Subject: Low floor jack for tyre and body shops

We supply tyre shops and mobile fitters. More and more of their cars are too low for an ordinary jack. Please design us a hydraulic floor jack on wheels that rolls under such a car, lifts one end or one side, and lets it down onto stands. We expect to sell 8,000 a year.

It should be rated at 2,500 kg, with the load centred on the saddle, at any height and without permanent set. The saddle must go down to 85 mm or less and up to at least 450 mm, and stay level within 3 degrees. It has to take lifting points up to 90 mm across. It should not be able to lift more than 130% of its rating at any height.

One person works it. With no load, full height should take no more than 10 strokes. At the rated load the push on the handle should stay under 450 N. Lowering is controlled from the same handle and must hold its setting when the hand comes off. The empty jack must sink by itself.

The fitters carry it in a van. We want no more than 38 kg. With the handle off it goes in a bay 900 mm long and 470 mm wide, and no loose piece of the handle may be longer than 750 mm.

It lives on level concrete floors with oil, water and road salt. It must not mark paintwork, and wheel nuts need somewhere to sit while the car is up. Seals, clips and other wearing parts should be ordinary catalogue sizes.

The maker has press, machining, welding and paint shops, and buys from foundries, forges, die casters, heat treaters, platers, moulders and the usual catalogue houses.

---

**From under 85 mm to over 450 mm**

An upright ram cannot stand under an 85 mm saddle and rise 365 mm, so the lift is a long arm worked by a level ram. The arm is 397 mm long, on a shaft 138 mm above the floor, and swings from 13.7° below level to 48° above. That raises the saddle 397 × (sin 48° + sin 13.7°) = 389 mm. The pad's top starts at 76 mm. A bypass hole in the cylinder ends the lift at about 460 mm, just before the piston meets its stop. The front wheels are 70 mm across, so they stay below the pad's top.

The saddle's arc carries it 120 mm rearward. The jack must roll to follow it, so it has two fixed front wheels and two swivel castors.

**What the ram must push**

The rated load is 24.5 kN. It needs most from the ram with the arm down, where it acts 386 mm from the shaft and the ram's pull about 85 mm: 24.5 × 386 / 85 = 111 kN. On a 48 mm bore (1,810 mm²) that is 61.4 MPa. A 40 mm bore would need 88 MPa, above the 80 MPa rating of catalogue piston seals. The arm's short leg stands 6° from square to the arm, so its leverage falls nearly as the load's does, and the need stays between 99 and 111 kN (54.6 to 61.4 MPa). At 19° from square the need would drop by a third on the way up, and a valve set for the lowered arm would let 168% of the rating through at full height.

**Fitting the hydraulics into a 900 mm bay**

The ram could push the arm's short leg directly from behind. Instead it runs forward under the arm to a crosshead, and two 137 mm links reach back past the cylinder and pull the leg. Pushing would move the hydraulics about 137 mm rearward, and the chassis, 763 mm long with the yoke at its upper stop, would fill the 900 mm with nothing to spare.

The short leg's end rises and falls 24 mm. A cylinder on trunnions could follow it, but the pumps and release valve would have to move too. The links take up the arc, and the unit is bolted rigidly. The price is a cross force on the ram of up to 105 kN × 12 / 136 = 9.3 kN, carried by a bush in the top nut and a bronze guide on the piston.

At full height the cross force is 8.8 kN, 117 mm in front of the bush. It bends the ram with 320 MPa, and the thrust adds 128 MPa, against some 650 MPa yield. The bush carries 8.8 × 150 / 33 = 40 kN, or 83 MPa, which a composite bush takes at this speed. At 510 mm the steeper links would more than double the cross force, and the ram would see about 1,000 MPa and bend. The lift therefore ends at 460 mm.

Each pull link carries 56 kN. Its rear eye has 158 mm² of metal, so it sees 354 MPa. That is too much for S355, so the links are C45 hardened to 40 HRC.

The reservoir, 84 mm across, surrounds the cylinder and sets the widths. Outside it come the crank pin's head, a 4 mm crank plate, the pull link and a 7 mm arm cheek, whose outer face is 65 mm from the centre. The guide links fit between the cheeks and the side plates, which are 176 mm apart inside.

**Ten strokes, but under 450 N**

Full lift takes 165 ml. One plunger that did this in 10 strokes of 30 mm would be about 26 mm across. At 61.4 MPa it would take 34 kN, or 1.3 kN at the hand. A 12 mm plunger alone would need 49 strokes.

So there are two, 12 and 30 mm, under one roller. Together they give 24.6 ml a stroke. Under load a changeover valve, set near 2 MPa, returns the large plunger's oil to the reservoir. The roller works 41 mm from the yoke's pivot and the hand about 1,065 mm: (6.9 + 1.4) kN × 41 / 1,065 = 320 N, before springs and friction.

Grit under the large pump's delivery ball could let a raised car sink through the changeover valve, so a thimble of fine mesh is pressed into each suction hole.

The handle splits into two tubes joined by a snap button. At the yoke's mouth 450 N bends it with 429 Nm. A 1.5 mm wall would see 410 MPa there, so the lower tube has 3 mm (236 MPa) and the upper one 1.5 mm.

**A saddle that stays level**

Fixed to the arm, the saddle would tilt 62°. Free on a pin, it would tip under an uneven load. Two guide links make a parallelogram with the arm, and the saddle's centre stands over the arm pins, so a centred load puts no force in the links. With the load on the saddle's edge and the arm down, each link takes 24.5 × 58 / 16.5 / 2 = 43 kN. They are therefore 30 × 15 mm bars.

The cheeks are weakest about 70 mm behind the arm pins, where they are 49 mm deep: 12.25 kN × 70 mm / 2,800 mm³ = 306 MPa. S355 would bear that, but with the full load on one tooth of the saddle and the arm down I estimate that it would give way at about 0.95 times the rating. The cheeks are therefore S700MC, which by yield gives 0.95 × 700 / 355 = 1.87 times.

**Lowering by a twist**

The handle twists in its yoke. Its square end turns a universal joint centred on the yoke's pivot, which turns a valve stem threaded M10 × 0.75. The fine thread opens the valve slowly and holds its setting. Two extension springs help the empty arm home.

**Frame and wheels**

The ram's reaction goes from the valve block into two lugs welded inside the side plates, about 112 MPa on their front faces, so the block's four bolts need not carry it. With the arm level, the front axle bends with 10.5 kN × 31 mm at each plate, or 320 MPa. That is too near the yield of S355 for a welded root, so it is 42CrMo4. At full height each castor carries 4.8 kN, taken as 5.5 kN to cover the jack's own weight and a load slightly off centre. The chosen castors take 800 kg.

**Making 8,000 a year**

- Side plates, cheeks, brackets and tray are blanked, and all but the cheeks are formed, which asks for one thickness each and generous bends. The guide links, too thick for the dies, are laser cut.
- Yoke, saddle bracket, valve block and front wheels are ductile iron sand castings, with draft, fillets and stock on machined faces.
- The cylinder is seamless 42CrMo4 tube, bored and honed. The ram is hardened, ground and chromed. Plungers and crank pins are hardened and ground.
- Frame and arm are welded in jigs, then powder coated. The holes for the arm shaft, the yoke's pivots and the crank pins are finished after welding, so that they line up.
- Castors, universal joint, seals, balls, strainers, circlips, plugs and screws are bought in standard sizes.

**Order of assembly**

Weld and coat the frame, and fit studs and guide links. The saddle bracket goes between the cheeks while the arm is welded. Load the valve block with balls, springs, pumps and strainers, then add cylinder, reservoir and top nut. Set the crosshead and pull links in the arm, press in the crank pins and pin the ram to the crosshead. Lower arm and hydraulics into the frame together, bolt the block, and fit the arm shaft, link pin and return springs. Yoke, tray, wheels, saddle and handle follow.

**Check against the brief**

- *2,500 kg, centred:* to be tested. The sections worked above stay below yield, but a proof load must confirm the welds and notches, and that friction stays within the 12% that the overload valve leaves with the arm down.
- *Saddle height:* met, 76 to 460 mm.
- *Level within 3°:* to be tested. With the arm down, 1.2 mm of total play, 0.5 mm of it round the link studs, allows 2.1° either way over 16.5 mm. Tolerances and bending add to that and must be worked out; closer holes for the studs would cut the play.
- *Lifting points of 90 mm:* met, the pad is 110 mm across.
- *130% limit:* met. The valve opens at 69 MPa, which is 69 / 61.4 = 112% of the need with the arm down and at most 69 / 54.6 = 126%, near 390 mm, where the leverage is best. Each valve is set against a gauge, to within 1 MPa, which makes 128% at worst, and friction only lowers what the jack lifts.
- *10 strokes:* met, 7.
- *450 N:* to be tested, expected near 345 N.
- *Lowering:* met for the setting, which the self-locking thread holds. Sinking empty is to be tested, as seal drag could exceed the springs' pull; stronger springs would then be needed.
- *38 kg:* missed, about 44 kg estimated. I see no cheap way to shed 6 kg, so the buyer must say: is 44 kg acceptable, or a lower rating?
- *Van bay:* met, 777 × 416 mm at most, with the yoke pressed down and the castors swung out. The lower half of the handle comes off only after its M8 screw is taken out with a key.
- *Handle pieces:* met, 640 mm at most.
- *Paintwork:* to be tested. Pad and handle guard protect it, but the pad stands only 1 mm above the saddle's teeth. If a loaded sill reaches them, the pad must be thicker.
- *Wheel nuts:* met by the tray, whose hollow is 78 × 150 mm and 8 mm deep.
- *Catalogue wearing parts:* met for seals, clips, castors and the rod's bush; missed for the pad, the front wheels, the roller, the springs and the piston's bronze guide, which are made to our own sizes. Would the buyer take these as spares from us? Stock sizes mean redrawing the parts around them.
- *Salt and wet:* to be tested. The rod has no wiper; if salt water gets past the bush, the top nut has to be redrawn with one in front.

Weak spots that remain: the cheeks' S700MC is dearer and harder to blank than S355, and a proof load on one tooth of the saddle must confirm the welds. The lowered links clear the floor by only 5.5 mm, and a heavy load may spring them onto it: the sag has to be calculated, and the arm's lower stop raised if there is too much. With the castors swung forward, brisk empty pumping can lift the front wheels; the tipping moment is still to be worked out, and may ask for castors farther back.

These two sums, the one for the saddle's level, and the buyer's two answers, on the mass and on the spares, hold up the release.

design.py (build123d, millimetres) builds the pieces and their assembly, and ends with product, the parts list, where each made piece names the folder of its shop programs. Its other words: bodies: what moves as one, the first standing still; joins: how the copies of a body hold; joints: a tree, each at 0 in the pose drawn; holds_by: the pair that keeps a setting, or hand, or load; stops: copies that meet at the end of a range; loops: pins that close a linkage; followers: pushed along until they touch; rolls: how it runs on the floor; springs: their two ends; order: each copy with the way it comes from, and how far; show: about six seconds of the product at work; along: threaded on before the wire is fixed; carries: the load of its use; yearly: how many are made in a year; spec: the ratings, loads, sizes and flows of such a product. Part 1 of 3:

FILE: design.py
"""Low-profile trolley jack, 2.5 t, saddle 76 to 460 high. x runs rearward from the front axle."""
from math import cos, degrees, dist, pi, radians, sin, sqrt, tan

from build123d import *


# Chassis
PLATE, BEND_R = 5, 6
INSIDE = 88  # half the room between the side plates
OUTSIDE = INSIDE + PLATE
PLATE_NOSE, PLATE_TAIL, PLATE_BOTTOM, PLATE_TOP = -23, 650, 14, 161
FLANGE_AT, FLANGE_SLOPE, FLANGE_L, TIP_SLOPE, TIP_R = (40, 65.3), 9.2, 382, 48, 45
FOOT_FROM, FOOT_TO, FOOT_W = 40, 469, 30
FLANGE_EDGE = [(PLATE, 0), (9, FOOT_FROM - 3), (FOOT_W, FOOT_FROM + 2), (FOOT_W, 297), (53, 320), (FOOT_W, 392),
               (FOOT_W, FOOT_TO - 2), (11, FOOT_TO + 5), (PLATE, FOOT_TO + 55)]  # width from the inner face, x
FLANGE_TAPERS = [[(0, FOOT_W), (30, FOOT_W)], [(50, 20), (101, FOOT_W)],  # the foot's edge and the top flange's ends: z, width
                 [(123, FOOT_W), (130, 23), (141, 23), (144, 9), (PLATE_TOP + 1, PLATE)]]
WINDOW_X, WINDOW_Z, WINDOW_W, WINDOW_PITCH, WINDOW_LEAN, WINDOW_MARGIN = 50, 35, 38, 73, 16, 21
WHEEL_D, WHEEL_W, HUB_D, HUB_L, HUB_PROUD, WHEEL_RIM, WHEEL_WEB = 70, 50, 34, 38, 5, 5, 7
AXLE_D, AXLE_Z = 22, WHEEL_D / 2
HUB_Y = OUTSIDE + 1
AXLE_CLIP = HUB_Y + HUB_L + 1.5
STRAP_X, STRAP_W, STRAP_T, STRAP_L = 207, 35, 6, 210  # welded under the feet, clear of the lowered arm
CASTOR_X, CASTOR_Y, CASTOR_D, CASTOR_TRAIL, WING_Z, WING_W = 550, 161, 64, 14, 89, 103
SHAFT_D, SHAFT_BOSS, PIVOT_BOSS = 25, (36, 31, 13, PLATE), (32, 27, 8, 10)  # a boss: diameter, spigot, height, spigot's length
SHAFT_CLIP = OUTSIDE + SHAFT_BOSS[2] + 0.2
TRAY_FROM, TRAY_TO, TRAY_T, TRAY_SKIRT, TRAY_DEEP = 504, 600, 1.2, 21, 8
TRAY_SCREWS = [(526, 149), (586, 149)]
BLOCK_BOLTS = [(572, 31), (566, 60)]  # M14
LUG_W, LUG_T, LUG_Z, LUG_H = 30, 8, 22, 62  # the lugs behind the valve block take the ram's thrust
PLAY = 0.1  # off a shaft that runs in a reamed hole
CLIPS = {10: (9.6, 1, 3.3, 1.8), 12: (11.5, 1, 3.3, 2.1), 16: (15.2, 1, 3.7, 2.2), 18: (17, 1.2, 3.9, 2.4),  # DIN 471: groove, thickness, lug, width
         22: (21, 1.2, 4.2, 2.8), 25: (23.9, 1.2, 4.4, 3), 30: (28.6, 1.5, 5, 3.5), 35: (33, 1.5, 5.6, 3.9)}

# Lift linkage: arm and guide links form a parallelogram that keeps the saddle level
SHAFT_AT, ARM_L = (476, 138), 397
ARM_LOW, ARM_POSE, ARM_HIGH = -13.7, 36.7, 48
LINK_DROP = (-37, -26)
STUD_AT = (SHAFT_AT[0] + LINK_DROP[0], SHAFT_AT[1] + LINK_DROP[1])
CHEEK_T, CHEEK_Y, CHEEK_TOP, CHEEK_TAPER, CHEEK_BACK, KEEL_R, HEEL_R = 7, 58, 10, 11.3, 32, 108.5, 25  # the cheeks are flat and parallel, as far apart as the reservoir asks
TUBE_D, ARM_PIN_D, JOURNAL_D, JOURNAL_L, WELD_GROOVE = 48, 16, 20, 26.5, 4
DECK_T, DECK_W, DECK_TO, DECK_LIP, DECK_ROOT, DECK_FLARE = 3, 136, 312, 25, 172, 45
BELLY_T, BELLY_FROM, BELLY_L = 3, 148, 208
LINK_T, LINK_W, LINK_Y, LINK_JOG, LINK_PIN_D, LINK_EYE_R, LINK_END = 15, 30, 84, 2.5, 16, 12.5, 16  # the links are struts, so thick and little joggled
STUD_D = 18  # the journal of the link's stud
LINK_CLIP = LINK_Y - LINK_JOG + 0.3
BRACKET_W, BRACKET_TOP, BRACKET_FRONT, BRACKET_BACK, BRACKET_WALL, BRACKET_PIN_DEEP = 2 * CHEEK_Y - 4, 15, -55, 41, 8, 26
BRACKET_SIDE, RIB_R, SEAT_R = 18, 15, 50  # side walls behind the window, rib round the arm pins, seat under the saddle's flat
SADDLE_D, SADDLE_T, SADDLE_R, SADDLE_RIM, SADDLE_TOOTH, PAD_TOP = 122, 6, 6, 12.5, 16, 17
TOOTH_W, SADDLE_TURN, SCREW_SINK = 28, -18, 9.7 - SADDLE_T
CRANK, CRANK_LAG, CRANK_PIN_D = 92, 6, 30  # the arm's short leg, nearly square to the arm, so that its leverage falls as the load's does
PULL_L, PULL_T, PULL_EYE_R, PULL_TAIL_R, TRUNNION_D = 137, 8, 30, 25, 30
PULL_Y = CHEEK_Y - 0.5 - PULL_T
FORK_Y, FORK_T, FORK_L = PULL_Y - 0.5, 4, 105  # the crank plates
CRANK_CLIP = CHEEK_Y + CHEEK_T + 0.2
CROSS_D, CROSS_HUB_D, CROSS_HUB_W, CROSS_FLAT, SPLIT_PIN_X = 36, 46, 24, 15, 7
SPRING_Y, SPRING_Z, SPRING_D, SPRING_WIRE, POST_D, POST_L, POST_SEAT = 34, 94, 15, 1.8, 8, 32, 6
REAR_POST_X, REAR_HOOK_Z = 561, 109  # on the valve block

# Hydraulic unit
RAM_Z, BORE, ROD_D, NOSE_D, CUP_D = 58, 48, 32, 20, 38
PISTON_LAND, CUP_W, GUIDE_BORE, GUIDE_L, BUSH_D, BUSH_L = 6.5, 7.5, 35, 9, 36, 15
BLOCK_X, BLOCK_BOTTOM, BLOCK_TOP, BLOCK_W, EAR_L, EAR_BOTTOM, EAR_H = 553, 15, 100, 110, 35, 19, 65
CYLINDER_D, CYLINDER_NOSE_D, CYLINDER_DEEP, COLLAR_L = 58, 54, 14, 12
TANK_D, TANK_WALL, TANK_SEAT, TANK_FLOAT = 84, 1.2, 1.5, 0.5  # holds 334 ml; the ram takes 167
NUT_AF, NUT_HEX, NUT_FLANGE, NUT_SPIGOT, NUT_GUIDE, NUT_L, NUT_SLEEVE_D = 50, 9, 12, 21, 22, 34, 66  # lengths from its front face
GROOVE_DEEP, GROOVE_PLAIN, GROOVE_BACKED, BACK_UP_T = 1.6, 2.7, 4, 1.2  # for an O-ring of 2, alone or with a back-up ring
FILL_X, FILL_D = 522, 8
VALVE_X, CHECK_Y, RELIEF_Y, PORT_Z, PORT_D, PORT_R, SUCTION_R, SUCTION_Y, FEED_Z = 578, 20, 37.5, 98, 10.5, 32, 34.5, 14, 44
SUCTION_SEAT, DELIVERY_SEAT, RELIEF_SEAT = (4.5, 38), (7, 56), (2, 53)  # diameter, height
DELIVERY_Z, ADJUSTER_Z, ADJUSTER_L = 62, 85.5, 12
PUMP_Y, PUMP_W, PUMP_FACE, PUMP_DEEP, PUMP_D, PUMP_AF, PUMP_HEX, PUMP_LIP, PUMP_RING_T = 27, -39.5, -59, 17, 44, 38, 12, 3, 2
PUMPS = SLOW, FAST = (12, 24), (30, 36)  # bore, and the foot's thread of pitch 1.5
PLUNGER_NECK, CAP_D, CAP_T, CAP_DOWN = 10, 53, 3, 7.1
STEM_D, STEM_MOUTH, STEM_GLAND, STEM_SEAT, STEM_SEAT_D, STEM_TOP, STEM_PITCH, STEM_PIN = 12, -36, -47, -73.5, 3, -16, 0.75, -24
JOINT_D, JOINT_LOWER, JOINT_UPPER, SQUARE, STEM_OPEN = 22, 31, 41, 12, 720
POINT = 1 / tan(radians(59))  # a drill's point, for each mm of radius

# Yoke and handle: x runs along the handle from the yoke's pivot
PIVOT_AT, HANDLE_POSE, HANDLE_SWING = (630, 134), 42, 43
ROLLER_ARM, ROLLER_D, ROLLER_PIN_D, EAR_Y, EAR_T, EAR_SPOT = 41, 20, 12, 55, 15, 30
EAR_FACE = EAR_Y + EAR_T - 2.5
ROLLER_CLIP, ROLLER_L = EAR_FACE + 0.2, 2 * EAR_Y - 1
SOCKET_D, SOCKET_FROM, SOCKET_TO, YOKE_T, YOKE_W, YOKE_PIN_D, YOKE_PIN_DEEP = 42, 32, 112, 16, 80, 14, 18
SET_SCREW_X, SET_SCREW_Z, PILOT_D = 53, -27, 25
BAR_D, BAR_BACK, BAR_W, HORN_L = 16, 6, 24, 18  # the handle's upper stop
HANDLE_D, LOWER_WALL, UPPER_WALL, HANDLE_FROM, HANDLE_JOINT, HANDLE_END, KNURL_L = 32, 3, 1.5, 70, 663, 1150, 170
SPIGOT_D, SPIGOT_WALL, SPIGOT_OUT, SPIGOT_IN, BUTTON_BACK, BUTTON_D = 29, 4.5, 75, 45, 38, 8
GUARD_D, GUARD_BORE, GUARD_FROM, GUARD_L, GUARD_PITCH = 41, 31.2, 217, 310, 8
DRAFT, STOCK = 1.5, 2  # on castings

SIDES = (-1, 1)
UP = (Align.CENTER, Align.CENTER, Align.MIN)
DOWN = (Align.CENTER, Align.CENTER, Align.MAX)


def point_at(origin, length, angle):
    return origin[0] + length * cos(radians(angle)), origin[1] + length * sin(radians(angle))


def crank_at(arm):
    return point_at(SHAFT_AT, CRANK, CRANK_LAG - arm - 90)


def crosshead_x(arm):
    x, z = crank_at(arm)
    return x - sqrt(PULL_L**2 - (z - RAM_Z) ** 2)


def slanted(along, across=0, y=0):
    """A point of the product, given along and across the raised handle."""
    x, z = point_at(point_at(PIVOT_AT, along, HANDLE_POSE), across, HANDLE_POSE + 90)
    return x, y, z


SLANT = (cos(radians(HANDLE_POSE)), 0, sin(radians(HANDLE_POSE)))
FLANGE_KNEE = point_at(FLANGE_AT, FLANGE_L, FLANGE_SLOPE)
DECK_FROM = sqrt((TUBE_D / 2) ** 2 - CHEEK_TOP**2)  # the deck is welded to the pivot tube
BAR_AT = slanted(-BAR_BACK, BAR_W)[::2]
CRANK_ON_ARM = point_at((0, 0), CRANK, -90 - CRANK_LAG)
KEEL_AT = point_at((0, 0), KEEL_R, CHEEK_TAPER - 90)  # where the cheek's lower edge starts
NUT_X = round(crosshead_x(ARM_LOW)) + CROSS_FLAT + 2
PISTON_AT = NUT_X + NUT_GUIDE - crosshead_x(ARM_HIGH)  # the piston meets the nut at full height
RAM_L = BLOCK_X + CYLINDER_DEEP - crosshead_x(ARM_LOW)  # with the arm down the ram stands on the valve block
CYLINDER_L = BLOCK_X + CYLINDER_DEEP - NUT_X - NUT_GUIDE
TANK_X = NUT_X + NUT_FLANGE + TANK_FLOAT
TANK_L, TANK_BORE = BLOCK_X - TANK_SEAT - TANK_FLOAT - TANK_X, TANK_D - 2 * TANK_WALL
ROLLER_AT = point_at((0, 0), ROLLER_ARM, HANDLE_SWING / 2 - 90)
PLUNGER_TOP, STROKE = ROLLER_AT[0] - ROLLER_D / 2, 2 * ROLLER_AT[0]
PUMP_FLOOR = PUMP_FACE - PUMP_DEEP
PUMP_MOUTH = PLUNGER_TOP - CAP_DOWN - STROKE - 1 - PUMP_FACE - PUMP_RING_T  # above the pump body's shoulder
PUMP_FOOT = 1 - PUMP_DEEP - PUMP_RING_T
PLUNGER_L = PLUNGER_TOP - STROKE - PUMP_FLOOR  # the downstroke ends with the plungers on the valve block
PUMP_SPRING_L = PLUNGER_TOP - CAP_DOWN - PUMP_FACE
SUCTION_Z = RAM_Z - sqrt(SUCTION_R**2 - SUCTION_Y**2)
SUCTION_BALL_Z, DELIVERY_BALL_Z, RELIEF_BALL_Z = [z + sqrt(ball**2 - d**2) / 2 for (d, z), ball in ((SUCTION_SEAT, 6), (DELIVERY_SEAT, 9), (RELIEF_SEAT, 3))]
SUCTION_SPRING, DELIVERY_SPRING = (SUCTION_BALL_Z + 1.9, DELIVERY_BALL_Z - 3.85), (DELIVERY_BALL_Z + 3.2, PORT_Z - 10.5)  # from, to
HOLDER_Z = RELIEF_BALL_Z + 1.5 / sin(radians(59)) - 1.2 * POINT
RELIEF_SPRING_L = ADJUSTER_Z - ADJUSTER_L - HOLDER_Z - 3
RETURN_FROM, RETURN_TO = (crosshead_x(ARM_POSE) - POST_D / 2 - SPRING_WIRE, SPRING_Z), (REAR_POST_X + POST_D / 2 + SPRING_WIRE, REAR_HOOK_Z)
HANDLE_FOOT = JOINT_UPPER + STEM_PITCH * STEM_OPEN / 360  # stops the opened release valve


def turned(*outline):
    """A round body from its (radius, z) outline."""
    with BuildPart() as body:
        with BuildSketch(Plane.XZ):
            Polygon(*outline, align=None)
        revolve(axis=Axis.Z)
    return body.part


def ring(outer, inner, length, z=0):
    with BuildPart() as body:
        with BuildSketch(Plane.XY.offset(z)):
            Circle(outer / 2)
            if inner:
                Circle(inner / 2, mode=Mode.SUBTRACT)
        extrude(amount=length)
    return body.part


def hexagon(flats, height, z=0):
    """A hexagon with chamfered corners."""
    with BuildPart() as head:
        with BuildSketch(Plane.XY.offset(z)):
            RegularPolygon(flats / 2, 6, major_radius=False)
        extrude(amount=height)
        r, c = flats / 2 - 0.2, flats * 0.06
        add(turned((0, z), (r, z), (0.6 * flats, z + c), (0.6 * flats, z + height - c), (r, z + height), (0, z + height)), mode=Mode.INTERSECT)
    return head.part


def hole(at, along, d, depth, **more):
    return dict(at=at, along=along, d=d, depth=depth, **more)


def passage(start, end, d):
    """A hole from a face to a point inside; the drill starts 1 clear of the face."""
    way = (Vector(end) - Vector(start)).normalized()
    return hole(tuple(Vector(start) - way), tuple(way), d, dist(start, end) + 1)


def drilled(holes):
    """The room that drills, taps and reamers take out."""
    for h in holes:
        r, depth = h.get("ream", h["d"]) / 2, h["depth"]
        mouth = [(h["tap"] / 2, 0), (h["tap"] / 2, h["tap_depth"]), (r, h["tap_depth"])] if "tap" in h else [(r, 0)]
        if "countersink" in h:
            mouth = [(h["countersink"] / 2, 0), (r, h["countersink"] / 2 - r)]
        yield Plane(h["at"], z_dir=h["along"]).location * turned((0, 0), *mouth, (r, depth), (0, depth + r * POINT))


def inside_corners(casting):
    """The sharp edges that a pattern maker fillets."""
    faces = casting.faces()
    for edge in casting.edges():
        normals = [f.normal_at(edge @ 0.5) for f in faces if edge in f.edges()]
        across = 0.2 * (normals[0] - normals[-1])
        if across.length > 0.07 and casting.is_inside(edge @ 0.5 + across):
            yield edge


def flange(edge, length, angle, outline, t, radius=BEND_R):
    """A bend and the flat beyond it. edge lies on the sheet's inner face: x along the bend, y outward, z to the bend's centre."""
    hinge = Axis((0, 0, radius), (1, 0, 0))
    with BuildPart() as flap:
        with BuildSketch(Plane.XZ):
            Rectangle(length, t, align=(Align.MIN, Align.MAX))
        revolve(axis=hinge, revolution_arc=angle)
        with BuildSketch(Plane(Pos(0, 0, radius) * Rot(angle, 0, 0) * Pos(0, 0, -radius - t))) as flat:
            Polygon((0, 0), (length, 0), *outline, align=None)
            fillet([v for v in flat.vertices() if v.Y > 1], 0.7 * t)
        extrude(amount=t)
    return edge.location * flap.part


# ---------------------------------------------------------------- chassis
def rounded_polygon(corners):
    """corners: {point: radius}"""
    with BuildSketch() as shape:
        Polygon(*corners, align=None)
        for corner, radius in corners.items():
            if radius:
                fillet(shape.vertices().sort_by_distance((*corner, 0))[0], radius)
    return shape.sketch


def plate_form(inset, height):
    """What the side plate's inner face (inset 0) or outer face (inset PLATE) encloses. The flanges swing out, and so run out, at both ends."""
    wall = {(-60, -12): 12, (FOOT_FROM - 4, PLATE_BOTTOM): 60, (FOOT_TO + 25, PLATE_BOTTOM): 120, (690, -40): 12, (690, 200): 12, point_at(FLANGE_KNEE, 100, TIP_SLOPE): 12,
            FLANGE_KNEE: TIP_R, FLANGE_AT: 40, (-60, 85): 12}
    with BuildPart() as form:
        with BuildSketch(Plane.XY.offset(inset)):
            add(rounded_polygon(wall))
            offset(amount=-inset)
        extrude(amount=height - inset)
        fillet(form.faces().sort_by(Axis.Z)[0].edges(), PLATE + BEND_R - inset)
    return form.part


def plate_holes(windows):
    with BuildSketch() as cut:
        if windows:
            lean = tan(radians(WINDOW_LEAN)) * 80
            with Locations(*[(WINDOW_X + i * WINDOW_PITCH, WINDOW_Z) for i in range(windows)]):
                Polygon((0, 0), (WINDOW_W, 0), (WINDOW_W + lean, 80), (lean, 80), align=None)
            Polygon((FLANGE_AT[0], 0), (FLANGE_KNEE[0], 0), *[(x, z - WINDOW_MARGIN) for x, z in (FLANGE_KNEE, FLANGE_AT)], align=None, mode=Mode.INTERSECT)
            fillet(cut.vertices(), 5)
        for at, d in [((0, AXLE_Z), AXLE_D + 0.3), (STUD_AT, 16.5), (SHAFT_AT, SHAFT_BOSS[1] + 0.3), (PIVOT_AT, PIVOT_BOSS[1] + 0.3), (BAR_AT, 8.4),
                      ((541, 33), 5), *[(at, 5.5) for at in TRAY_SCREWS], *[(at, 15.5) for at in BLOCK_BOLTS]]:
            with Locations(at):
                Circle(d / 2)
    return cut.sketch


def make_side_plate(windows):
    with BuildPart() as plate:
        add(plate_form(0, 60))
        add(plate_form(PLATE, 60), mode=Mode.SUBTRACT)
        with BuildSketch():
            add(rounded_polygon({(PLATE_NOSE, PLATE_BOTTOM): 8, (PLATE_TAIL, PLATE_BOTTOM): 8, (PLATE_TAIL, PLATE_TOP): 20, (451, PLATE_TOP): 30,
                                 (425, 140): 5, (50, 70): 5, (20, 58): 40, (PLATE_NOSE, 51): 8}))
            add(plate_holes(windows), mode=Mode.SUBTRACT)
        extrude(amount=60, mode=Mode.INTERSECT)
        with BuildSketch(Plane.ZX):
            Polygon(*FLANGE_EDGE[::-1], (70, 0), (70, FLANGE_EDGE[-1][1]), align=None)
        extrude(amount=PLATE_TOP, mode=Mode.SUBTRACT)
        with BuildSketch(Plane.YZ):
            for taper in FLANGE_TAPERS:
                Polygon(*taper, (taper[-1][0], 70), (taper[0][0], 70), align=None)
        extrude(amount=PLATE_TAIL, mode=Mode.SUBTRACT)
    return plate.part


def make_near_plate():
    return make_side_plate(windows=4)


def make_far_plate():
    return mirror(make_side_plate(windows=0), Plane.XY)


def make_far_wing():
    front, back = Vector(-42, 0, 0), Vector(35, 0, 0)
    front_tip, back_tip = Vector(-28, WING_W, 0), Vector(19, WING_W, 0)
    with BuildPart() as wing:
        with BuildSketch():
            Polygon(front, back, back_tip, front_tip, align=None)
            with Locations((0, CASTOR_Y - OUTSIDE)):
                Circle(16.5 / 2, mode=Mode.SUBTRACT)
        extrude(amount=PLATE)
        length = (front_tip - front).length
        add(flange(Plane(front_tip, x_dir=front - front_tip, z_dir=(0, 0, -1)), length, 51, [(length + 7, 80), (82, 80), (62, 32), (0, 10)], PLATE))
        length = (back_tip - back).length
        add(flange(Plane(back, x_dir=back_tip - back, z_dir=(0, 0, -1)), length, 90, [(length, 6), (0, 20)], PLATE))
    return wing.part


def make_near_wing():
    return mirror(make_far_wing(), Plane.XZ)


def make_clipped_pin(d, clip_at, play=PLAY, end=4.5):
    """A pin with a DIN 471 groove at each end, clip_at from its middle."""
    groove, t = CLIPS[d][:2]
    with BuildPart() as pin:
        Cylinder((d - play) / 2, 2 * (clip_at + t + end))
        chamfer(pin.edges().filter_by(GeomType.CIRCLE), 1)
        for z in (clip_at, -clip_at - t - 0.1):
            add(ring(d + 2, groove, t + 0.1, z), mode=Mode.SUBTRACT)
    return pin.part


def make_axle():
    with BuildPart() as axle:
        add(make_clipped_pin(AXLE_D, AXLE_CLIP, play=0.2))
        Cylinder(AXLE_D / 2, 2 * OUTSIDE)
    return axle.part


def make_arm_shaft():
    return make_clipped_pin(SHAFT_D, SHAFT_CLIP)


def make_link_pin():
    return make_clipped_pin(LINK_PIN_D, LINK_CLIP, end=3)


def make_roller_pin():
    return make_clipped_pin(ROLLER_PIN_D, ROLLER_CLIP, end=3)


def make_strap():
    with BuildPart() as strap:
        Box(STRAP_W, STRAP_L, STRAP_T, align=(Align.MIN, Align.CENTER, Align.MAX))
    return strap.part


def make_thrust_lug():
    with BuildPart() as lug:
        Box(LUG_W, LUG_T, LUG_H, align=(Align.MIN, Align.CENTER, Align.MIN))
    return lug.part


def make_boss(d, spigot, height, deep, bore):
    with BuildPart() as boss:
        Cylinder(d / 2, height, align=UP)
        chamfer(boss.edges().sort_by(Axis.Z)[-1], 1)
        Cylinder(spigot / 2, deep, align=DOWN)
        Hole(bore / 2)
    return boss.part


def make_shaft_boss():
    return make_boss(*SHAFT_BOSS, SHAFT_D)

def make_pivot_boss():
    return make_boss(*PIVOT_BOSS, 18)  # M18

def make_wheel(stock=0):
    """z runs outward from the hub's inner end; stock is left on the casting for turning."""
    rim, hub, outer = WHEEL_D / 2 - WHEEL_RIM, HUB_D / 2, HUB_PROUD + WHEEL_W
    web_from, web_to = HUB_L / 2 + 1, HUB_L / 2 + 1 + WHEEL_WEB
    with BuildPart() as wheel:
        with BuildSketch(Plane.XZ) as section:
            tread = [(WHEEL_D / 2 + stock, HUB_PROUD), (WHEEL_D / 2 + 1.5 * stock, web_from), (WHEEL_D / 2 + stock, outer)]
            Polygon((0, -stock), (hub - 0.5, -stock), (hub + 0.5, web_from), (rim - 0.5, web_from), (rim + 0.5, HUB_PROUD), *tread[:: 1 if stock else 2],
                    (rim + 1, outer), (rim - 0.5, web_to), (hub + 0.5, web_to), (hub - 0.5, HUB_L), (0, HUB_L), align=None)
            fillet([v for v in section.vertices() if v.Y in (web_from, web_to) and v.X < rim], 3)
            if not stock:
                fillet(section.vertices().group_by(Axis.X)[-1], 2)
        revolve(axis=Axis.Z)
        with BuildSketch(Plane.XY.offset(web_to)):
            with PolarLocations((hub + rim) / 2, 2):
                Rectangle(rim - hub + 6, 5.5)
        extrude(amount=9, taper=3)
        fillet(list(inside_corners(wheel.part)), 2)
        if not stock:
            Hole(AXLE_D / 2)
    return wheel.part


def tray_form(inset, length):
    """What lies under the tray's upper face (inset 0) or its lower face (inset TRAY_T)."""
    wall = 35
    with BuildPart() as form:
        with Locations((0, 0, -inset)):
            Box(length, 2 * (INSIDE - inset), TRAY_SKIRT + 10, align=DOWN)
        fillet(form.edges().filter_by(Axis.X).group_by(Axis.Z)[-1], 4.5 - inset)
        grow = inset * tan(radians(45 - wall / 2))
        with BuildSketch(Plane.XY.offset(-inset).reverse()):
            RectangleRounded(TRAY_TO - TRAY_FROM - 18 + 2 * grow, 2 * INSIDE - 26 + 2 * grow, 16 + grow)
        extrude(amount=TRAY_DEEP, taper=wall, mode=Mode.SUBTRACT)
        flats = form.faces().filter_by(Plane.XY).sort_by(Axis.Z)
        fillet(flats[-1].inner_wires()[0].edges(), 5 - inset)
        fillet(form.faces().filter_by(Plane.XY).sort_by(Axis.Z)[1].edges(), 4 + inset)
    return form.part


TRAY_HOLES = [hole((x - (TRAY_FROM + TRAY_TO) / 2, s * INSIDE, z - PLATE_TOP), (0, -s, 0), 6.4, 2) for x, z in TRAY_SCREWS for s in SIDES]  # for M5 clinch nuts


def make_tray():
    with BuildPart() as tray:
        add(tray_form(0, TRAY_TO - TRAY_FROM))
        add(tray_form(TRAY_T, TRAY_TO - TRAY_FROM), mode=Mode.SUBTRACT)
        split(bisect_by=Plane.XY.offset(-TRAY_SKIRT))
        add(list(drilled(TRAY_HOLES)), mode=Mode.SUBTRACT)
    return tray.part


BAR_HOLES = [hole((0, 0, s * INSIDE), (0, 0, -s), 6.8, 21, tap=8, tap_depth=17) for s in SIDES]


def make_cross_bar():
    with BuildPart() as bar:
        Cylinder(BAR_D / 2, 2 * INSIDE)
        add(list(drilled(BAR_HOLES)), mode=Mode.SUBTRACT)
    return bar.part


# ---------------------------------------------------------------- lift linkage
def make_crank(front, t, holes):
    """A plate of the arm, whose short leg is the crank; x runs from the arm shaft to the saddle. front: its outline from the heel on, {corner: radius}."""
    with BuildPart() as plate:
        with BuildSketch() as outline:
            add(rounded_polygon({**front, (-CHEEK_BACK, CHEEK_TOP): 3, point_at(CRANK_ON_ARM, HEEL_R, 177): 0}))
            with Locations(CRANK_ON_ARM):
                Circle(HEEL_R)
            for at, d in [((0, 0), TUBE_D + 0.2), *holes]:
                with Locations(at):
                    Circle(d / 2, mode=Mode.SUBTRACT)
            fillet([v for v in outline.vertices() if abs(v.X) < TUBE_D / 2 and v.Y > 0], 1.5)
        extrude(amount=t)
    return plate.part


def make_cheek(eye=CRANK_PIN_D):
    lip = (DECK_TO + BEND_R * tan(radians(DECK_LIP / 2)), CHEEK_TOP)
    front = {point_at(CRANK_ON_ARM, HEEL_R, -70): 0, KEEL_AT: 60, point_at(KEEL_AT, 378, CHEEK_TAPER): 22, (ARM_L + 15, -16): 20, (ARM_L + 15, 16.5): 14,
             point_at(lip, 15, -DECK_LIP): 18, lip: BEND_R}
    return make_crank(front, CHEEK_T, [(CRANK_ON_ARM, eye), ((ARM_L, 0), ARM_PIN_D + 0.2)])


def make_crank_plate():
    """With the cheek it forks round the pull link, so that the crank pin is in double shear."""
    return make_crank({point_at(CRANK_ON_ARM, HEEL_R, -42): 0, (FORK_L, 0): 5, (FORK_L, CHEEK_TOP): 3}, FORK_T, [(CRANK_ON_ARM, CRANK_PIN_D)])


def make_deck():
    """It flares at its root, to bring the arm's pull to the ends of the pivot tube."""
    root = DECK_FROM - DECK_TO
    half = {(0, DECK_W / 2): 0, (root + DECK_FLARE, DECK_W / 2): 60, (root + 8, DECK_ROOT / 2): 6, (root, DECK_ROOT / 2): 1.5}
    with BuildPart() as deck:
        with BuildSketch():
            add(rounded_polygon({**half, **{(x, -y): r for (x, y), r in reversed(half.items())}}))
        extrude(amount=DECK_T)
        add(flange(Plane((0, -DECK_W / 2, 0), x_dir=(0, 1, 0), z_dir=(0, 0, -1)), DECK_W, DECK_LIP, [(DECK_W, 8), (0, 8)], DECK_T))
    return deck.part


def make_belly():
    with BuildPart() as belly:
        Box(BELLY_L, 2 * CHEEK_Y, BELLY_T, align=(Align.MIN, Align.CENTER, Align.MIN))
        fillet(belly.edges().filter_by(Axis.Z), 2)
    return belly.part


NIPPLE_HOLE = [hole((TUBE_D / 2, 0, 0), (-1, 0, 0), 5, 17, tap=6, tap_depth=14)]


def make_pivot_tube():
    with BuildPart() as tube:
        add(ring(TUBE_D, SHAFT_D, 2 * INSIDE - 1, 0.5 - INSIDE))
        add(list(drilled(NIPPLE_HOLE)), mode=Mode.SUBTRACT)
    return tube.part


def make_arm_pin():
    """z runs outward from the cheek's inner face. The weld fills the groove round its end, flush, so that the guide link passes"""
    with BuildPart() as pin:
        Cylinder((JOURNAL_D - PLAY) / 2, JOURNAL_L, align=DOWN)
        Cylinder((ARM_PIN_D - PLAY) / 2, CHEEK_T, align=UP)
        fillet(pin.edges().sort_by(Axis.Z)[-1], WELD_GROOVE)
    return pin.part


CRANK_GROOVE = CRANK_CLIP - FORK_Y + FORK_T
CRANK_PIN_L, CRANK_HEAD, CRANK_TIGHT = CRANK_GROOVE + 3.3, (34, 1.5), 0.03


def make_crank_pin(stock=0):
    """Hardened; pressed in from inside once the arm is coated and the link's eye greased. z runs outward from the crank plate."""
    groove, t = CLIPS[CRANK_PIN_D][:2]
    with BuildPart() as pin:
        Cylinder((CRANK_PIN_D + CRANK_TIGHT) / 2 + stock, CRANK_PIN_L, align=UP)
        chamfer(pin.edges().sort_by(Axis.Z)[-1], 0.6 + stock)
        Cylinder(CRANK_HEAD[0] / 2, CRANK_HEAD[1], align=DOWN)
        add(ring(CRANK_HEAD[0], groove, t + 0.1, CRANK_GROOVE), mode=Mode.SUBTRACT)
    return pin.part


def make_spring_post():
    with BuildPart() as post:
        Cylinder(12.5 / 2, 4, align=UP)
        fillet(post.edges().sort_by(Axis.Z)[-1], 3.5)
        Cylinder((POST_D + 0.05) / 2, POST_L, align=DOWN)
        chamfer(post.edges().sort_by(Axis.Z)[0], 0.6)
    return post.part


LINK_EYES = (0, STUD_D + PLAY), (ARM_L, LINK_PIN_D)  # the stud's journal is not ground, and has more play


def make_guide_link():
    """Its nose tapers, so that its lower edge lies level over the floor with the arm down."""
    bend, jog_at, fall = 4.5, ARM_L - 56, radians(-ARM_LOW)
    taper_from = ARM_L - (LINK_W / 2 - LINK_EYE_R / cos(fall)) / tan(fall)
    half = {(-LINK_END, LINK_W / 2): 8, (taper_from, LINK_W / 2): 20, (ARM_L + LINK_END, LINK_EYE_R / cos(fall) - LINK_END * tan(fall)): 8}
    with BuildPart() as link:
        with BuildSketch(Plane.XZ):
            with BuildLine():
                FilletPolyline((-20, LINK_T / 2), (jog_at, LINK_T / 2), (jog_at + LINK_JOG / tan(radians(bend)), LINK_T / 2 + LINK_JOG),
                               (ARM_L + 20, LINK_T / 2 + LINK_JOG), radius=2 * LINK_T)
            trace(line_width=LINK_T)
        extrude(amount=LINK_W, both=True)
        with BuildSketch():
            add(rounded_polygon({**{(x, -y): r for (x, y), r in half.items()}, **dict(reversed(half.items()))}))
            for x, d in LINK_EYES:
                with Locations((x, 0)):
                    Circle(d / 2, mode=Mode.SUBTRACT)
        extrude(amount=LINK_T + LINK_JOG, mode=Mode.INTERSECT)
    return link.part


STUD_COLLAR, STUD_AF, STUD_THREAD = INSIDE - LINK_Y - 0.3, 24, 31
STUD_CLIP = -STUD_COLLAR - LINK_T - 0.6
STUD_GROOVE_W = CLIPS[STUD_D][1] + 0.1
STUD_END = STUD_CLIP - STUD_GROOVE_W - 1.2


def make_link_stud():
    """z runs outward from the side plate's inner face."""
    with BuildPart() as stud:
        Cylinder(8, STUD_THREAD, align=UP)  # M16
        chamfer(stud.edges().sort_by(Axis.Z)[-1], 1.3)
        with BuildSketch():
            RegularPolygon(STUD_AF / 2, 6, major_radius=False)
        extrude(amount=-STUD_COLLAR)
        Cylinder((STUD_D - PLAY) / 2, -STUD_END, align=DOWN)
        add(ring(STUD_AF, CLIPS[STUD_D][0], STUD_GROOVE_W, STUD_CLIP - STUD_GROOVE_W), mode=Mode.SUBTRACT)
    return stud.part


BOSS_Y = LINK_Y - LINK_JOG - LINK_T - 1  # the bosses carry the link pin out to the links
BRACKET_HOLES = [*[hole((0, s * BRACKET_W / 2, 0), (0, -s, 0), JOURNAL_D - 0.3, BRACKET_PIN_DEEP, ream=JOURNAL_D) for s in SIDES],
                 hole((LINK_DROP[0], -BOSS_Y, LINK_DROP[1]), (0, 1, 0), LINK_PIN_D - 0.3, 2 * BOSS_Y + 2, ream=LINK_PIN_D),
                 hole((0, 0, BRACKET_TOP), (0, 0, -1), 6.8, 32, tap=8, tap_depth=24),
                 hole((0, 0, BRACKET_TOP), (0, 0, -1), 10.1, SCREW_SINK)]


def bracket_casting(stock=0):
    """The origin lies on the arm pins' axis."""
    top, bottom, inner, side_y = BRACKET_TOP + stock, LINK_DROP[1] - LINK_EYE_R, BRACKET_W - 2 * BRACKET_WALL, BRACKET_W / 2 - BRACKET_SIDE
    with BuildPart() as casting:
        with BuildSketch(Plane.XZ) as side:
            Polygon((BRACKET_FRONT, top), (BRACKET_FRONT + 1.5, bottom), (-29, bottom), (13, -13), (20, 5), (BRACKET_BACK - 0.4, 5), (BRACKET_BACK, top), align=None)
            fillet([v for v in side.vertices() if bottom < v.Y < top], 4)
            fillet(side.vertices().group_by(Axis.Y)[0], LINK_EYE_R)
        extrude(amount=BRACKET_W, both=True)
        with BuildSketch(Plane.YZ):
            Polygon((-BRACKET_W / 2, top), (1.1 - BRACKET_W / 2, top - 60), (BRACKET_W / 2 - 1.1, top - 60), (BRACKET_W / 2, top), align=None)
        extrude(amount=60, both=True, mode=Mode.INTERSECT)
        with BuildPart(mode=Mode.SUBTRACT) as pocket:  # leaves the front wall, the top and the rib for the pins
            with BuildSketch(Plane.XZ):
                Polygon((-60, -45), (20, -45), (20, -RIB_R), (-RIB_R, -RIB_R), (-RIB_R - 1, 6), (-46, 6), (-47, -12), (-60, -12), align=None)
            extrude(amount=inner, both=True)
            with BuildSketch(Plane.XY.offset(-45)):
                half = [(-65, inner / 2 + 1), (-51, inner / 2 + 1), (-48, side_y + 1), (25, side_y + 1)]
                Polygon(*[(x, -y) for x, y in half], *reversed(half), align=None)
            extrude(amount=52, taper=1.1, mode=Mode.INTERSECT)
            fillet(pocket.faces().sort_by(Axis.Z)[-1].edges(), 3)
        fillet(list(inside_corners(casting.part)), 2)
        with BuildPart():  # carries the saddle's rear edge
            add(turned((0, top), (SEAT_R + 0.4, top), (SEAT_R, 5), (8, -RIB_R + 1), (0, -RIB_R + 1)))
            split(bisect_by=Plane.YZ)
        for s in SIDES:
            with BuildSketch(Plane((LINK_DROP[0], s * BOSS_Y, LINK_DROP[1]), z_dir=(0, -s, 0))):
                Circle(LINK_EYE_R - 0.5)
            extrude(amount=BOSS_Y - BRACKET_W / 2 + 2)
    return casting.part


def make_saddle_bracket():
    with BuildPart() as bracket:
        add(bracket_casting())
        add(list(drilled(BRACKET_HOLES)), mode=Mode.SUBTRACT)
    return bracket.part


def dish(inset, height):
    """What the saddle's outer face (inset 0) or inner face (inset SADDLE_T) encloses."""
    with BuildPart() as body:
        add(ring(SADDLE_D - 2 * inset, 0, height - inset, inset))
        fillet(body.edges().sort_by(Axis.Z)[0], SADDLE_R + SADDLE_T - inset)
    return body.part


def make_saddle():
    with BuildPart() as saddle:
        add(dish(0, SADDLE_TOOTH))
        add(dish(SADDLE_T, SADDLE_TOOTH), mode=Mode.SUBTRACT)
        with BuildSketch(Plane.XY.offset(SADDLE_RIM)):  # four teeth stay standing
            with GridLocations(SADDLE_D / 2 + TOOTH_W, SADDLE_D / 2 + TOOTH_W, 2, 2):
                Rectangle(SADDLE_D / 2, SADDLE_D / 2)
        extrude(amount=SADDLE_TOOTH, mode=Mode.SUBTRACT)
        Hole(10.3 / 2)
    return saddle.part


def make_pad():
    with BuildPart() as pad:
        add(dish(SADDLE_T, PAD_TOP))
        with BuildSketch(Plane.XY.offset(SADDLE_RIM)):  # tabs between the saddle's teeth
            Circle(SADDLE_D / 2)
            for turn in (0, 90):
                Rectangle(SADDLE_D + 2, TOOTH_W, rotation=turn, mode=Mode.SUBTRACT)
        extrude(amount=PAD_TOP - SADDLE_RIM)
        Hole(11)  # over the saddle screw
    return pad.part


def make_pull_link():
    with BuildPart() as link:
        with BuildSketch():
            with BuildLine():
                tilt = 90 - degrees((PULL_EYE_R - PULL_TAIL_R) / PULL_L)
                eye = CenterArc((0, 0), PULL_EYE_R, tilt, 360 - 2 * tilt)
                tail = CenterArc((PULL_L, 0), PULL_TAIL_R, -tilt, 2 * tilt)
                Line(eye @ 1, tail @ 0)
                Line(tail @ 1, eye @ 0)
            make_face()
            Circle(TRUNNION_D / 2, mode=Mode.SUBTRACT)
            with Locations((PULL_L, 0)):
                Circle((CRANK_PIN_D + 2 * PLAY) / 2, mode=Mode.SUBTRACT)
            with Locations((PULL_L / 2 + 3, 0)):  # saves weight
                SlotOverall(68, 24, mode=Mode.SUBTRACT)
        extrude(amount=PULL_T)
    return link.part


CROSSHEAD_HOLES = [hole((CROSS_FLAT, 0, 0), (-1, 0, 0), NOSE_D, CROSS_FLAT), hole((SPLIT_PIN_X, CROSS_HUB_D / 2, 0), (0, -1, 0), 4, CROSS_HUB_D + 2),
                   *[hole((0, CROSS_HUB_D / 2, s * SPRING_Y), (0, -1, 0), POST_D - 0.2, CROSS_HUB_D / 2 - POST_SEAT + 1.5, ream=POST_D) for s in SIDES]]


def crosshead_blank():
    """z runs across the jack, y upward. It swells toward the ram's seat."""
    r, shoulder, end = TRUNNION_D / 2 - PLAY, PULL_Y - 0.3, PULL_Y + PULL_T
    half = [(CROSS_HUB_D / 2, CROSS_HUB_W / 2), (CROSS_D / 2, shoulder), (r, shoulder), (r, end - 0.6), (r - 0.6, end), (0, end)]
    return turned(*half, *[(x, -z) for x, z in reversed(half)])


def make_crosshead():
    with BuildPart() as crosshead:
        add(crosshead_blank())
        split(bisect_by=Plane.YZ.offset(CROSS_FLAT), keep=Keep.BOTTOM)
        add(list(drilled(CROSSHEAD_HOLES)), mode=Mode.SUBTRACT)
    return crosshead.part


SPRINGS = {  # outer diameter, wire, fitted length
    "return": (SPRING_D, SPRING_WIRE, dist(RETURN_FROM, RETURN_TO)), "pump": (CAP_D - 1, 3.5, PUMP_SPRING_L),
    "overload": (10, 2, RELIEF_SPRING_L), "changeover": (8, 0.8, RELIEF_SPRING_L),
    "suction": (5.5, 0.35, SUCTION_SPRING[1] - SUCTION_SPRING[0]), "delivery": (7.5, 0.6, DELIVERY_SPRING[1] - DELIVERY_SPRING[0])}


def make_spring(kind):
    outer, wire, length = SPRINGS[kind]
    return ring(outer, outer - 2 * wire, length)


def make_return_spring():
    """Each hook goes round a post."""
    outer, wire, length = SPRINGS["return"]
    coil_from = outer - wire - 1
    with BuildPart() as spring:
        add(ring(outer, outer - 2 * wire, length - 2 * coil_from, coil_from))
        with Locations((0, 0, outer / 2), (0, 0, length - outer / 2)):
            Torus((outer - wire) / 2, wire / 2, rotation=(90, 0, 0))
    return spring.part


# ---------------------------------------------------------------- hydraulic unit
def on_block(at):
    """A point of the product, measured from the middle of the valve block's front face."""
    return at[0] - BLOCK_X, at[1], at[2] - RAM_Z


def block_holes():
    """The oil passages and the fixing holes."""
    down, rearward, inward = (0, 0, -1), (1, 0, 0), tuple(-v for v in SLANT)
    tank, floor, port = BLOCK_X - COLLAR_L, BLOCK_X + CYLINDER_DEEP, dict(tap=12, pitch=1.5)
    holes = []
    for s in SIDES:
        check, relief = (VALVE_X, s * CHECK_Y), (VALVE_X, s * RELIEF_Y)
        delivery, suction, seat = [z + (outer - d) / 2 * POINT for (d, z), outer in ((DELIVERY_SEAT, PORT_D), (SUCTION_SEAT, DELIVERY_SEAT[0]), (RELIEF_SEAT, PORT_D))]
        holes += [hole((*check, PORT_Z), down, PORT_D, PORT_Z - delivery, tap_depth=15, **port),  # check valves, one above the other
                  hole((*check, delivery), down, DELIVERY_SEAT[0] - 0.1, delivery - suction, ream=DELIVERY_SEAT[0]),
                  hole((*check, suction), down, SUCTION_SEAT[0] - 0.1, suction - SUCTION_Z, ream=SUCTION_SEAT[0]),
                  hole((*relief, PORT_Z), down, PORT_D, PORT_Z - seat, tap_depth=29, **port),  # overload or changeover valve
                  hole((*relief, seat), down, RELIEF_SEAT[0] - 0.1, seat - FEED_Z, ream=RELIEF_SEAT[0]),
                  passage((tank, s * SUCTION_Y, SUCTION_Z), (*check, SUCTION_Z), 4),  # from low in the reservoir to the suction ball
                  hole((tank, s * SUCTION_Y, SUCTION_Z), rearward, 5.8, 5, ream=6),  # seat for the strainer
                  hole((floor, s * CHECK_Y, DELIVERY_Z), rearward, 3.5, VALVE_X - floor),  # delivery ball to cylinder
                  passage((tank, s * PORT_R, RAM_Z + 2), (VALVE_X, s * (RELIEF_Y - 2), RAM_Z + 2), 3),  # relief valve to reservoir
                  *[passage(slanted(PUMP_FLOOR, PUMP_W + 5, s * (PUMP_Y + 0.7 * (y - PUMP_Y))), (VALVE_X, s * y, FEED_Z), 4) for y in (CHECK_Y, RELIEF_Y)],  # pump to valves
                  hole((REAR_POST_X, s * SPRING_Y, BLOCK_TOP), down, POST_D - 0.2, POST_L - 9, ream=POST_D),
                  *[hole((x, s * INSIDE, z), (0, -s, 0), 12, 30, tap=14, tap_depth=25) for x, z in BLOCK_BOLTS]]
    core = 10 - STEM_PITCH
    chamber = STEM_SEAT + (core - STEM_SEAT_D) / 2 * POINT
    holes += [hole(slanted(STEM_MOUTH), inward, STEM_D - 0.2, STEM_MOUTH - STEM_GLAND, ream=STEM_D, countersink=13.5),  # release valve
              hole(slanted(STEM_GLAND), inward, core, STEM_GLAND - chamber, tap=10, pitch=STEM_PITCH, tap_depth=17),
              hole(slanted(chamber), inward, STEM_SEAT_D - 0.1, 17, ream=STEM_SEAT_D),  # its seat, open to the cylinder
              hole((tank, 0, RAM_Z + PORT_R), rearward, 3, VALVE_X - tank)]  # release valve to reservoir
    return [{**h, "at": on_block(h["at"])} for h in holes]

def block_casting():
    """Parted at its front face."""
    face, drop = PUMP_FACE + 1.5, tan(radians(DRAFT))
    front = Plane.YZ.offset(BLOCK_X)
    with BuildPart() as casting:
        with BuildSketch(front) as body:
            with Locations((0, (BLOCK_TOP + BLOCK_BOTTOM) / 2)):
                RectangleRounded(BLOCK_W + 2, BLOCK_TOP - BLOCK_BOTTOM, 5)
        extrude(amount=80, taper=DRAFT)
        with BuildSketch(Plane.XZ):
            Polygon((BLOCK_X, 0), slanted(-125, -68)[::2], slanted(face, -68)[::2], slanted(face, -6)[::2], (588.5, 110), (BLOCK_X, 110), align=None)
        extrude(amount=BLOCK_W, both=True, mode=Mode.INTERSECT)
        with BuildSketch(front):
            with Locations((0, EAR_BOTTOM + EAR_H / 2)):
                RectangleRounded(2 * (INSIDE + 1.5 * STOCK), EAR_H, 5)
        extrude(amount=EAR_L + STOCK, taper=DRAFT)
        with BuildPart() as rib:  # carries the release valve
            with BuildSketch(Plane.XZ):
                top = slanted(STEM_MOUTH, 11)[::2]
                Polygon((BLOCK_X, 80), slanted(-68, -11)[::2], slanted(STEM_MOUTH, -11)[::2], top, (BLOCK_X, top[1] + (top[0] - BLOCK_X) * drop), align=None)
            extrude(amount=12, both=True)
            with BuildSketch(front):
                RectangleRounded(22, 260, 4)
            extrude(amount=70, taper=DRAFT, mode=Mode.INTERSECT)
        fillet(list(inside_corners(casting.part)), 3)
        with BuildPart():  # collar for the cylinder; its fillet runs out at the block's top and bottom
            r, length = TANK_D / 2 + 1.5, COLLAR_L + STOCK
            with BuildSketch(Plane((BLOCK_X, 0, RAM_Z))):
                add(rounded_polygon({(1, 0): 0, (1, r + 4): 0, (0, r + 4): 0, (0, r): 3, (-length, r - length * drop): 0, (-length, 0): 0}))
            revolve(axis=Axis((0, 0, RAM_Z), (1, 0, 0)))
            with BuildSketch(front):
                add(body.sketch_local)
                with Locations((0, RAM_Z)):
                    Circle(r)
            extrude(amount=-length, mode=Mode.INTERSECT)
    return Pos(on_block((0, 0, 0))) * casting.part


PORT_SPOT, PUMP_TAPPED, PUMP_EDGE, PUMP_FACE_W, LUG_SEAT = 19, 14.5, -13, 63, LUG_T + 2
PUMP_SEATS = [on_block(slanted(PUMP_FACE, PUMP_W, s * PUMP_Y)) for s in SIDES]
PORT_SEATS = [on_block((VALVE_X, s * y, PORT_Z)) for s in SIDES for y in (CHECK_Y, RELIEF_Y)]


SEAT_THREAD, SEAT_SHOULDER, SEAT_GROOVE, COLLAR_GROOVE, NUT_GROOVE = 3, 5.5, 8, -9.5, 14.5
TANK_SPIGOT, TANK_GROOVE_D, SEAT_GROOVE_D = TANK_BORE - 0.2, TANK_BORE - 2 * GROOVE_DEEP, CYLINDER_NOSE_D + 2 * GROOVE_DEEP


def cylinder_seat():
    """What is turned away: round the collar for the reservoir, and inside it for the cylinder (M58 x 1.5, with its relief), each with an O-ring's groove; z runs into the block."""
    r, nose, spigot, out, front = CYLINDER_D / 2, CYLINDER_NOSE_D / 2, TANK_SPIGOT / 2, TANK_D / 2 + 6, -COLLAR_L - 2 * STOCK
    with BuildPart() as seat:
        add(turned((0, front), (out, front), (out, -TANK_SEAT), (spigot, -TANK_SEAT), (spigot, 1 - COLLAR_L), (spigot - 0.6, -COLLAR_L), (r, -COLLAR_L), (r, SEAT_THREAD),
                   (r + 0.2, SEAT_THREAD), (r + 0.2, SEAT_SHOULDER), (nose + 0.5, SEAT_SHOULDER), (nose, SEAT_SHOULDER + 1), (nose, CYLINDER_DEEP), (0, CYLINDER_DEEP)))
        add(ring(TANK_D, TANK_GROOVE_D, GROOVE_PLAIN, COLLAR_GROOVE))
        add(ring(SEAT_GROOVE_D, 0, GROOVE_BACKED, SEAT_GROOVE))
    return seat.part


def make_valve_block():
    with BuildPart() as block:
        add(block_casting())
        Box(200, 2 * INSIDE, 200, mode=Mode.INTERSECT)
        with Locations(*[(EAR_L, s * INSIDE, 0) for s in SIDES]):  # seats for the thrust lugs
            Box(10, 2 * LUG_SEAT, 100, align=(Align.MIN, Align.CENTER, Align.CENTER), mode=Mode.SUBTRACT)
        add(cylinder_seat(), rotation=(0, 90, 0), mode=Mode.SUBTRACT)
        with Locations(Pos(on_block((0, 0, 0))) * slanting(PUMP_FACE, PUMP_EDGE)):
            Box(PUMP_FACE_W, 2 * BLOCK_W, 10, align=(Align.MAX, Align.CENTER, Align.MIN), mode=Mode.SUBTRACT)
        for at, (_, thread_d) in zip(PUMP_SEATS, PUMPS):
            with Locations(Plane(at, z_dir=SLANT)):
                Cylinder(thread_d / 2, PUMP_TAPPED, align=DOWN, mode=Mode.SUBTRACT)
                Cylinder(thread_d / 2 - 0.75, PUMP_DEEP, align=DOWN, mode=Mode.SUBTRACT)
        with Locations(*PORT_SEATS):
            Cylinder(PORT_SPOT / 2, 30, align=UP, mode=Mode.SUBTRACT)
        add(list(drilled(block_holes())), mode=Mode.SUBTRACT)
    return block.part


BYPASS_HOLE = [hole((CYLINDER_D / 2, 0, PISTON_LAND + 7.7), (-1, 0, 0), 1, 7)]  # the cup's lip uncovers it 1.2 before the piston meets the nut
CYLINDER_THREADS, SLOT_W, SLOT_DEEP = (13.5, 29), 6, 4  # the threads' ends, from the front and from the back
NOSE_L, NOSE_PLAY = CYLINDER_DEEP - SEAT_SHOULDER + 1, 0.05


def cylinder_blank(stock=0):
    """z runs rearward. M58 x 1.5 at both ends; the nose seals in the block's O-ring, and its bore has the lead-in for the U-cup."""
    r, bore, nose, end = CYLINDER_D / 2, BORE / 2 - stock, (CYLINDER_NOSE_D - NOSE_PLAY) / 2, CYLINDER_L
    return turned((bore, 0), (r - 1, 0), (r, 1), (r, end - NOSE_L - 1), (r - 1, end - NOSE_L), (nose, end - NOSE_L), (nose, end - 1.6), (nose - 0.7, end), (BORE / 2 + 0.6, end), (bore, end - 1.6))


def make_cylinder():
    """The four slots take a peg socket, and open the rod side to the reservoir."""
    with BuildPart() as cylinder:
        add(cylinder_blank())
        for turn in (0, 90):
            Box(CYLINDER_D + 2, SLOT_W, SLOT_DEEP, rotation=(0, 0, turn), align=UP, mode=Mode.SUBTRACT)
        add(list(drilled(BYPASS_HOLE)), mode=Mode.SUBTRACT)
    return cylinder.part


FILL_HOLE = [hole((TANK_D / 2, 0, FILL_X - TANK_X), (-1, 0, 0), FILL_D, 6)]


def tank_blank():
    """Each end has a lead-in for its O-ring."""
    r, bore = TANK_D / 2, TANK_BORE / 2
    return turned((bore + 0.6, 0), (r, 0), (r, TANK_L), (bore + 0.6, TANK_L), (bore, TANK_L - 1.4), (bore, 1.4))


def make_reservoir():
    with BuildPart() as tank:
        add(tank_blank())
        add(list(drilled(FILL_HOLE)), mode=Mode.SUBTRACT)
    return tank.part


ROD_GROOVE, NUT_RELIEF = (37, 4, BUSH_L + 1.5), 3.5  # for an O-ring 31.5 x 3: diameter, width, from the front
VENT_HOLES = [hole((*point_at((0, 0), NUT_SLEEVE_D / 2, turn), NUT_GUIDE + NUT_RELIEF / 2), (*point_at((0, 0), -1, turn), 0), 3, 6) for turn in (0, 90, 180, 270)]


def nut_blank(thread_stock=0):
    """It screws over the cylinder and seats on its end; the bush in its front guides the rod."""
    r, spigot, sleeve, bore = CYLINDER_D / 2 - thread_stock, TANK_SPIGOT / 2, NUT_SLEEVE_D / 2, ROD_D / 2 + 0.15
    with BuildPart() as nut:
        add(turned((BUSH_D / 2 + 0.4, 0), (TANK_D / 2, 0), (TANK_D / 2, NUT_FLANGE), (spigot, NUT_FLANGE), (spigot, NUT_SPIGOT - 1), (spigot - 0.6, NUT_SPIGOT), (sleeve, NUT_SPIGOT),
                   (sleeve, NUT_L), (r, NUT_L), (r, NUT_GUIDE), (bore, NUT_GUIDE), (bore, BUSH_L), (BUSH_D / 2, BUSH_L), (BUSH_D / 2, 1)))
        add(ring(CYLINDER_D + 0.4, 0, NUT_RELIEF, NUT_GUIDE), mode=Mode.SUBTRACT)
        add(ring(ROD_GROOVE[0], 0, *ROD_GROOVE[1:]), mode=Mode.SUBTRACT)
        add(ring(TANK_D, TANK_GROOVE_D, GROOVE_PLAIN, NUT_GROOVE), mode=Mode.SUBTRACT)
    return nut.part


def round_hexagon(flats, height, z=0):
    """What is milled away to leave a hexagon."""
    with BuildPart() as waste:
        with BuildSketch(Plane.XY.offset(z)):
            Circle(flats)
            RegularPolygon(flats / 2, 6, major_radius=False, mode=Mode.SUBTRACT)
        extrude(amount=height)
    return waste.part


def make_top_nut():
    with BuildPart() as nut:
        add(nut_blank())
        add([round_hexagon(NUT_AF, NUT_HEX), *drilled(VENT_HOLES)], mode=Mode.SUBTRACT)
    return nut.part


RAM_HOLE = [hole((NOSE_D / 2, 0, SPLIT_PIN_X), (-1, 0, 0), 4, NOSE_D + 2)]
CUP_AT, RAM_PLAY = PISTON_AT + PISTON_LAND, 0.06
GUIDE_AT = CUP_AT + CUP_W
GUIDE_CLIP = GUIDE_AT + GUIDE_L + 0.1


def ram_blank(stock=0):
    """z runs rearward from the crosshead's axis. The steel piston stays clear of the bore: it rides on its guide ring."""
    nose, rod, piston, tail = NOSE_D / 2 - 0.1, (ROD_D - RAM_PLAY) / 2 + stock, BORE / 2 - 0.15, (GUIDE_BORE - RAM_PLAY) / 2
    groove, t = CLIPS[GUIDE_BORE][:2]
    with BuildPart() as ram:
        add(turned((0, 1), (nose - 1, 1), (nose, 2), (nose, CROSS_FLAT), (rod - stock - 1, CROSS_FLAT), (rod, CROSS_FLAT + 3 + 3 * stock), (rod, PISTON_AT), (piston, PISTON_AT), (piston, CUP_AT),
                   (CUP_D / 2, CUP_AT), (CUP_D / 2, GUIDE_AT - 1), (CUP_D / 2 - 0.6, GUIDE_AT), (tail, GUIDE_AT), (tail, RAM_L - 0.5), (tail - 0.5, RAM_L), (0, RAM_L)))
        add(ring(BORE, groove, t + 0.1, GUIDE_CLIP), mode=Mode.SUBTRACT)
    return ram.part


def make_ram():
    with BuildPart() as ram:
        add(ram_blank())
        add(list(drilled(RAM_HOLE)), mode=Mode.SUBTRACT)
    return ram.part


GUIDE_HOLE = [hole((CUP_D / 2 + 2.3, 0, GUIDE_L), (0, 0, -1), 2.5, GUIDE_L + 2)]  # lets the oil through to the cup and the bypass
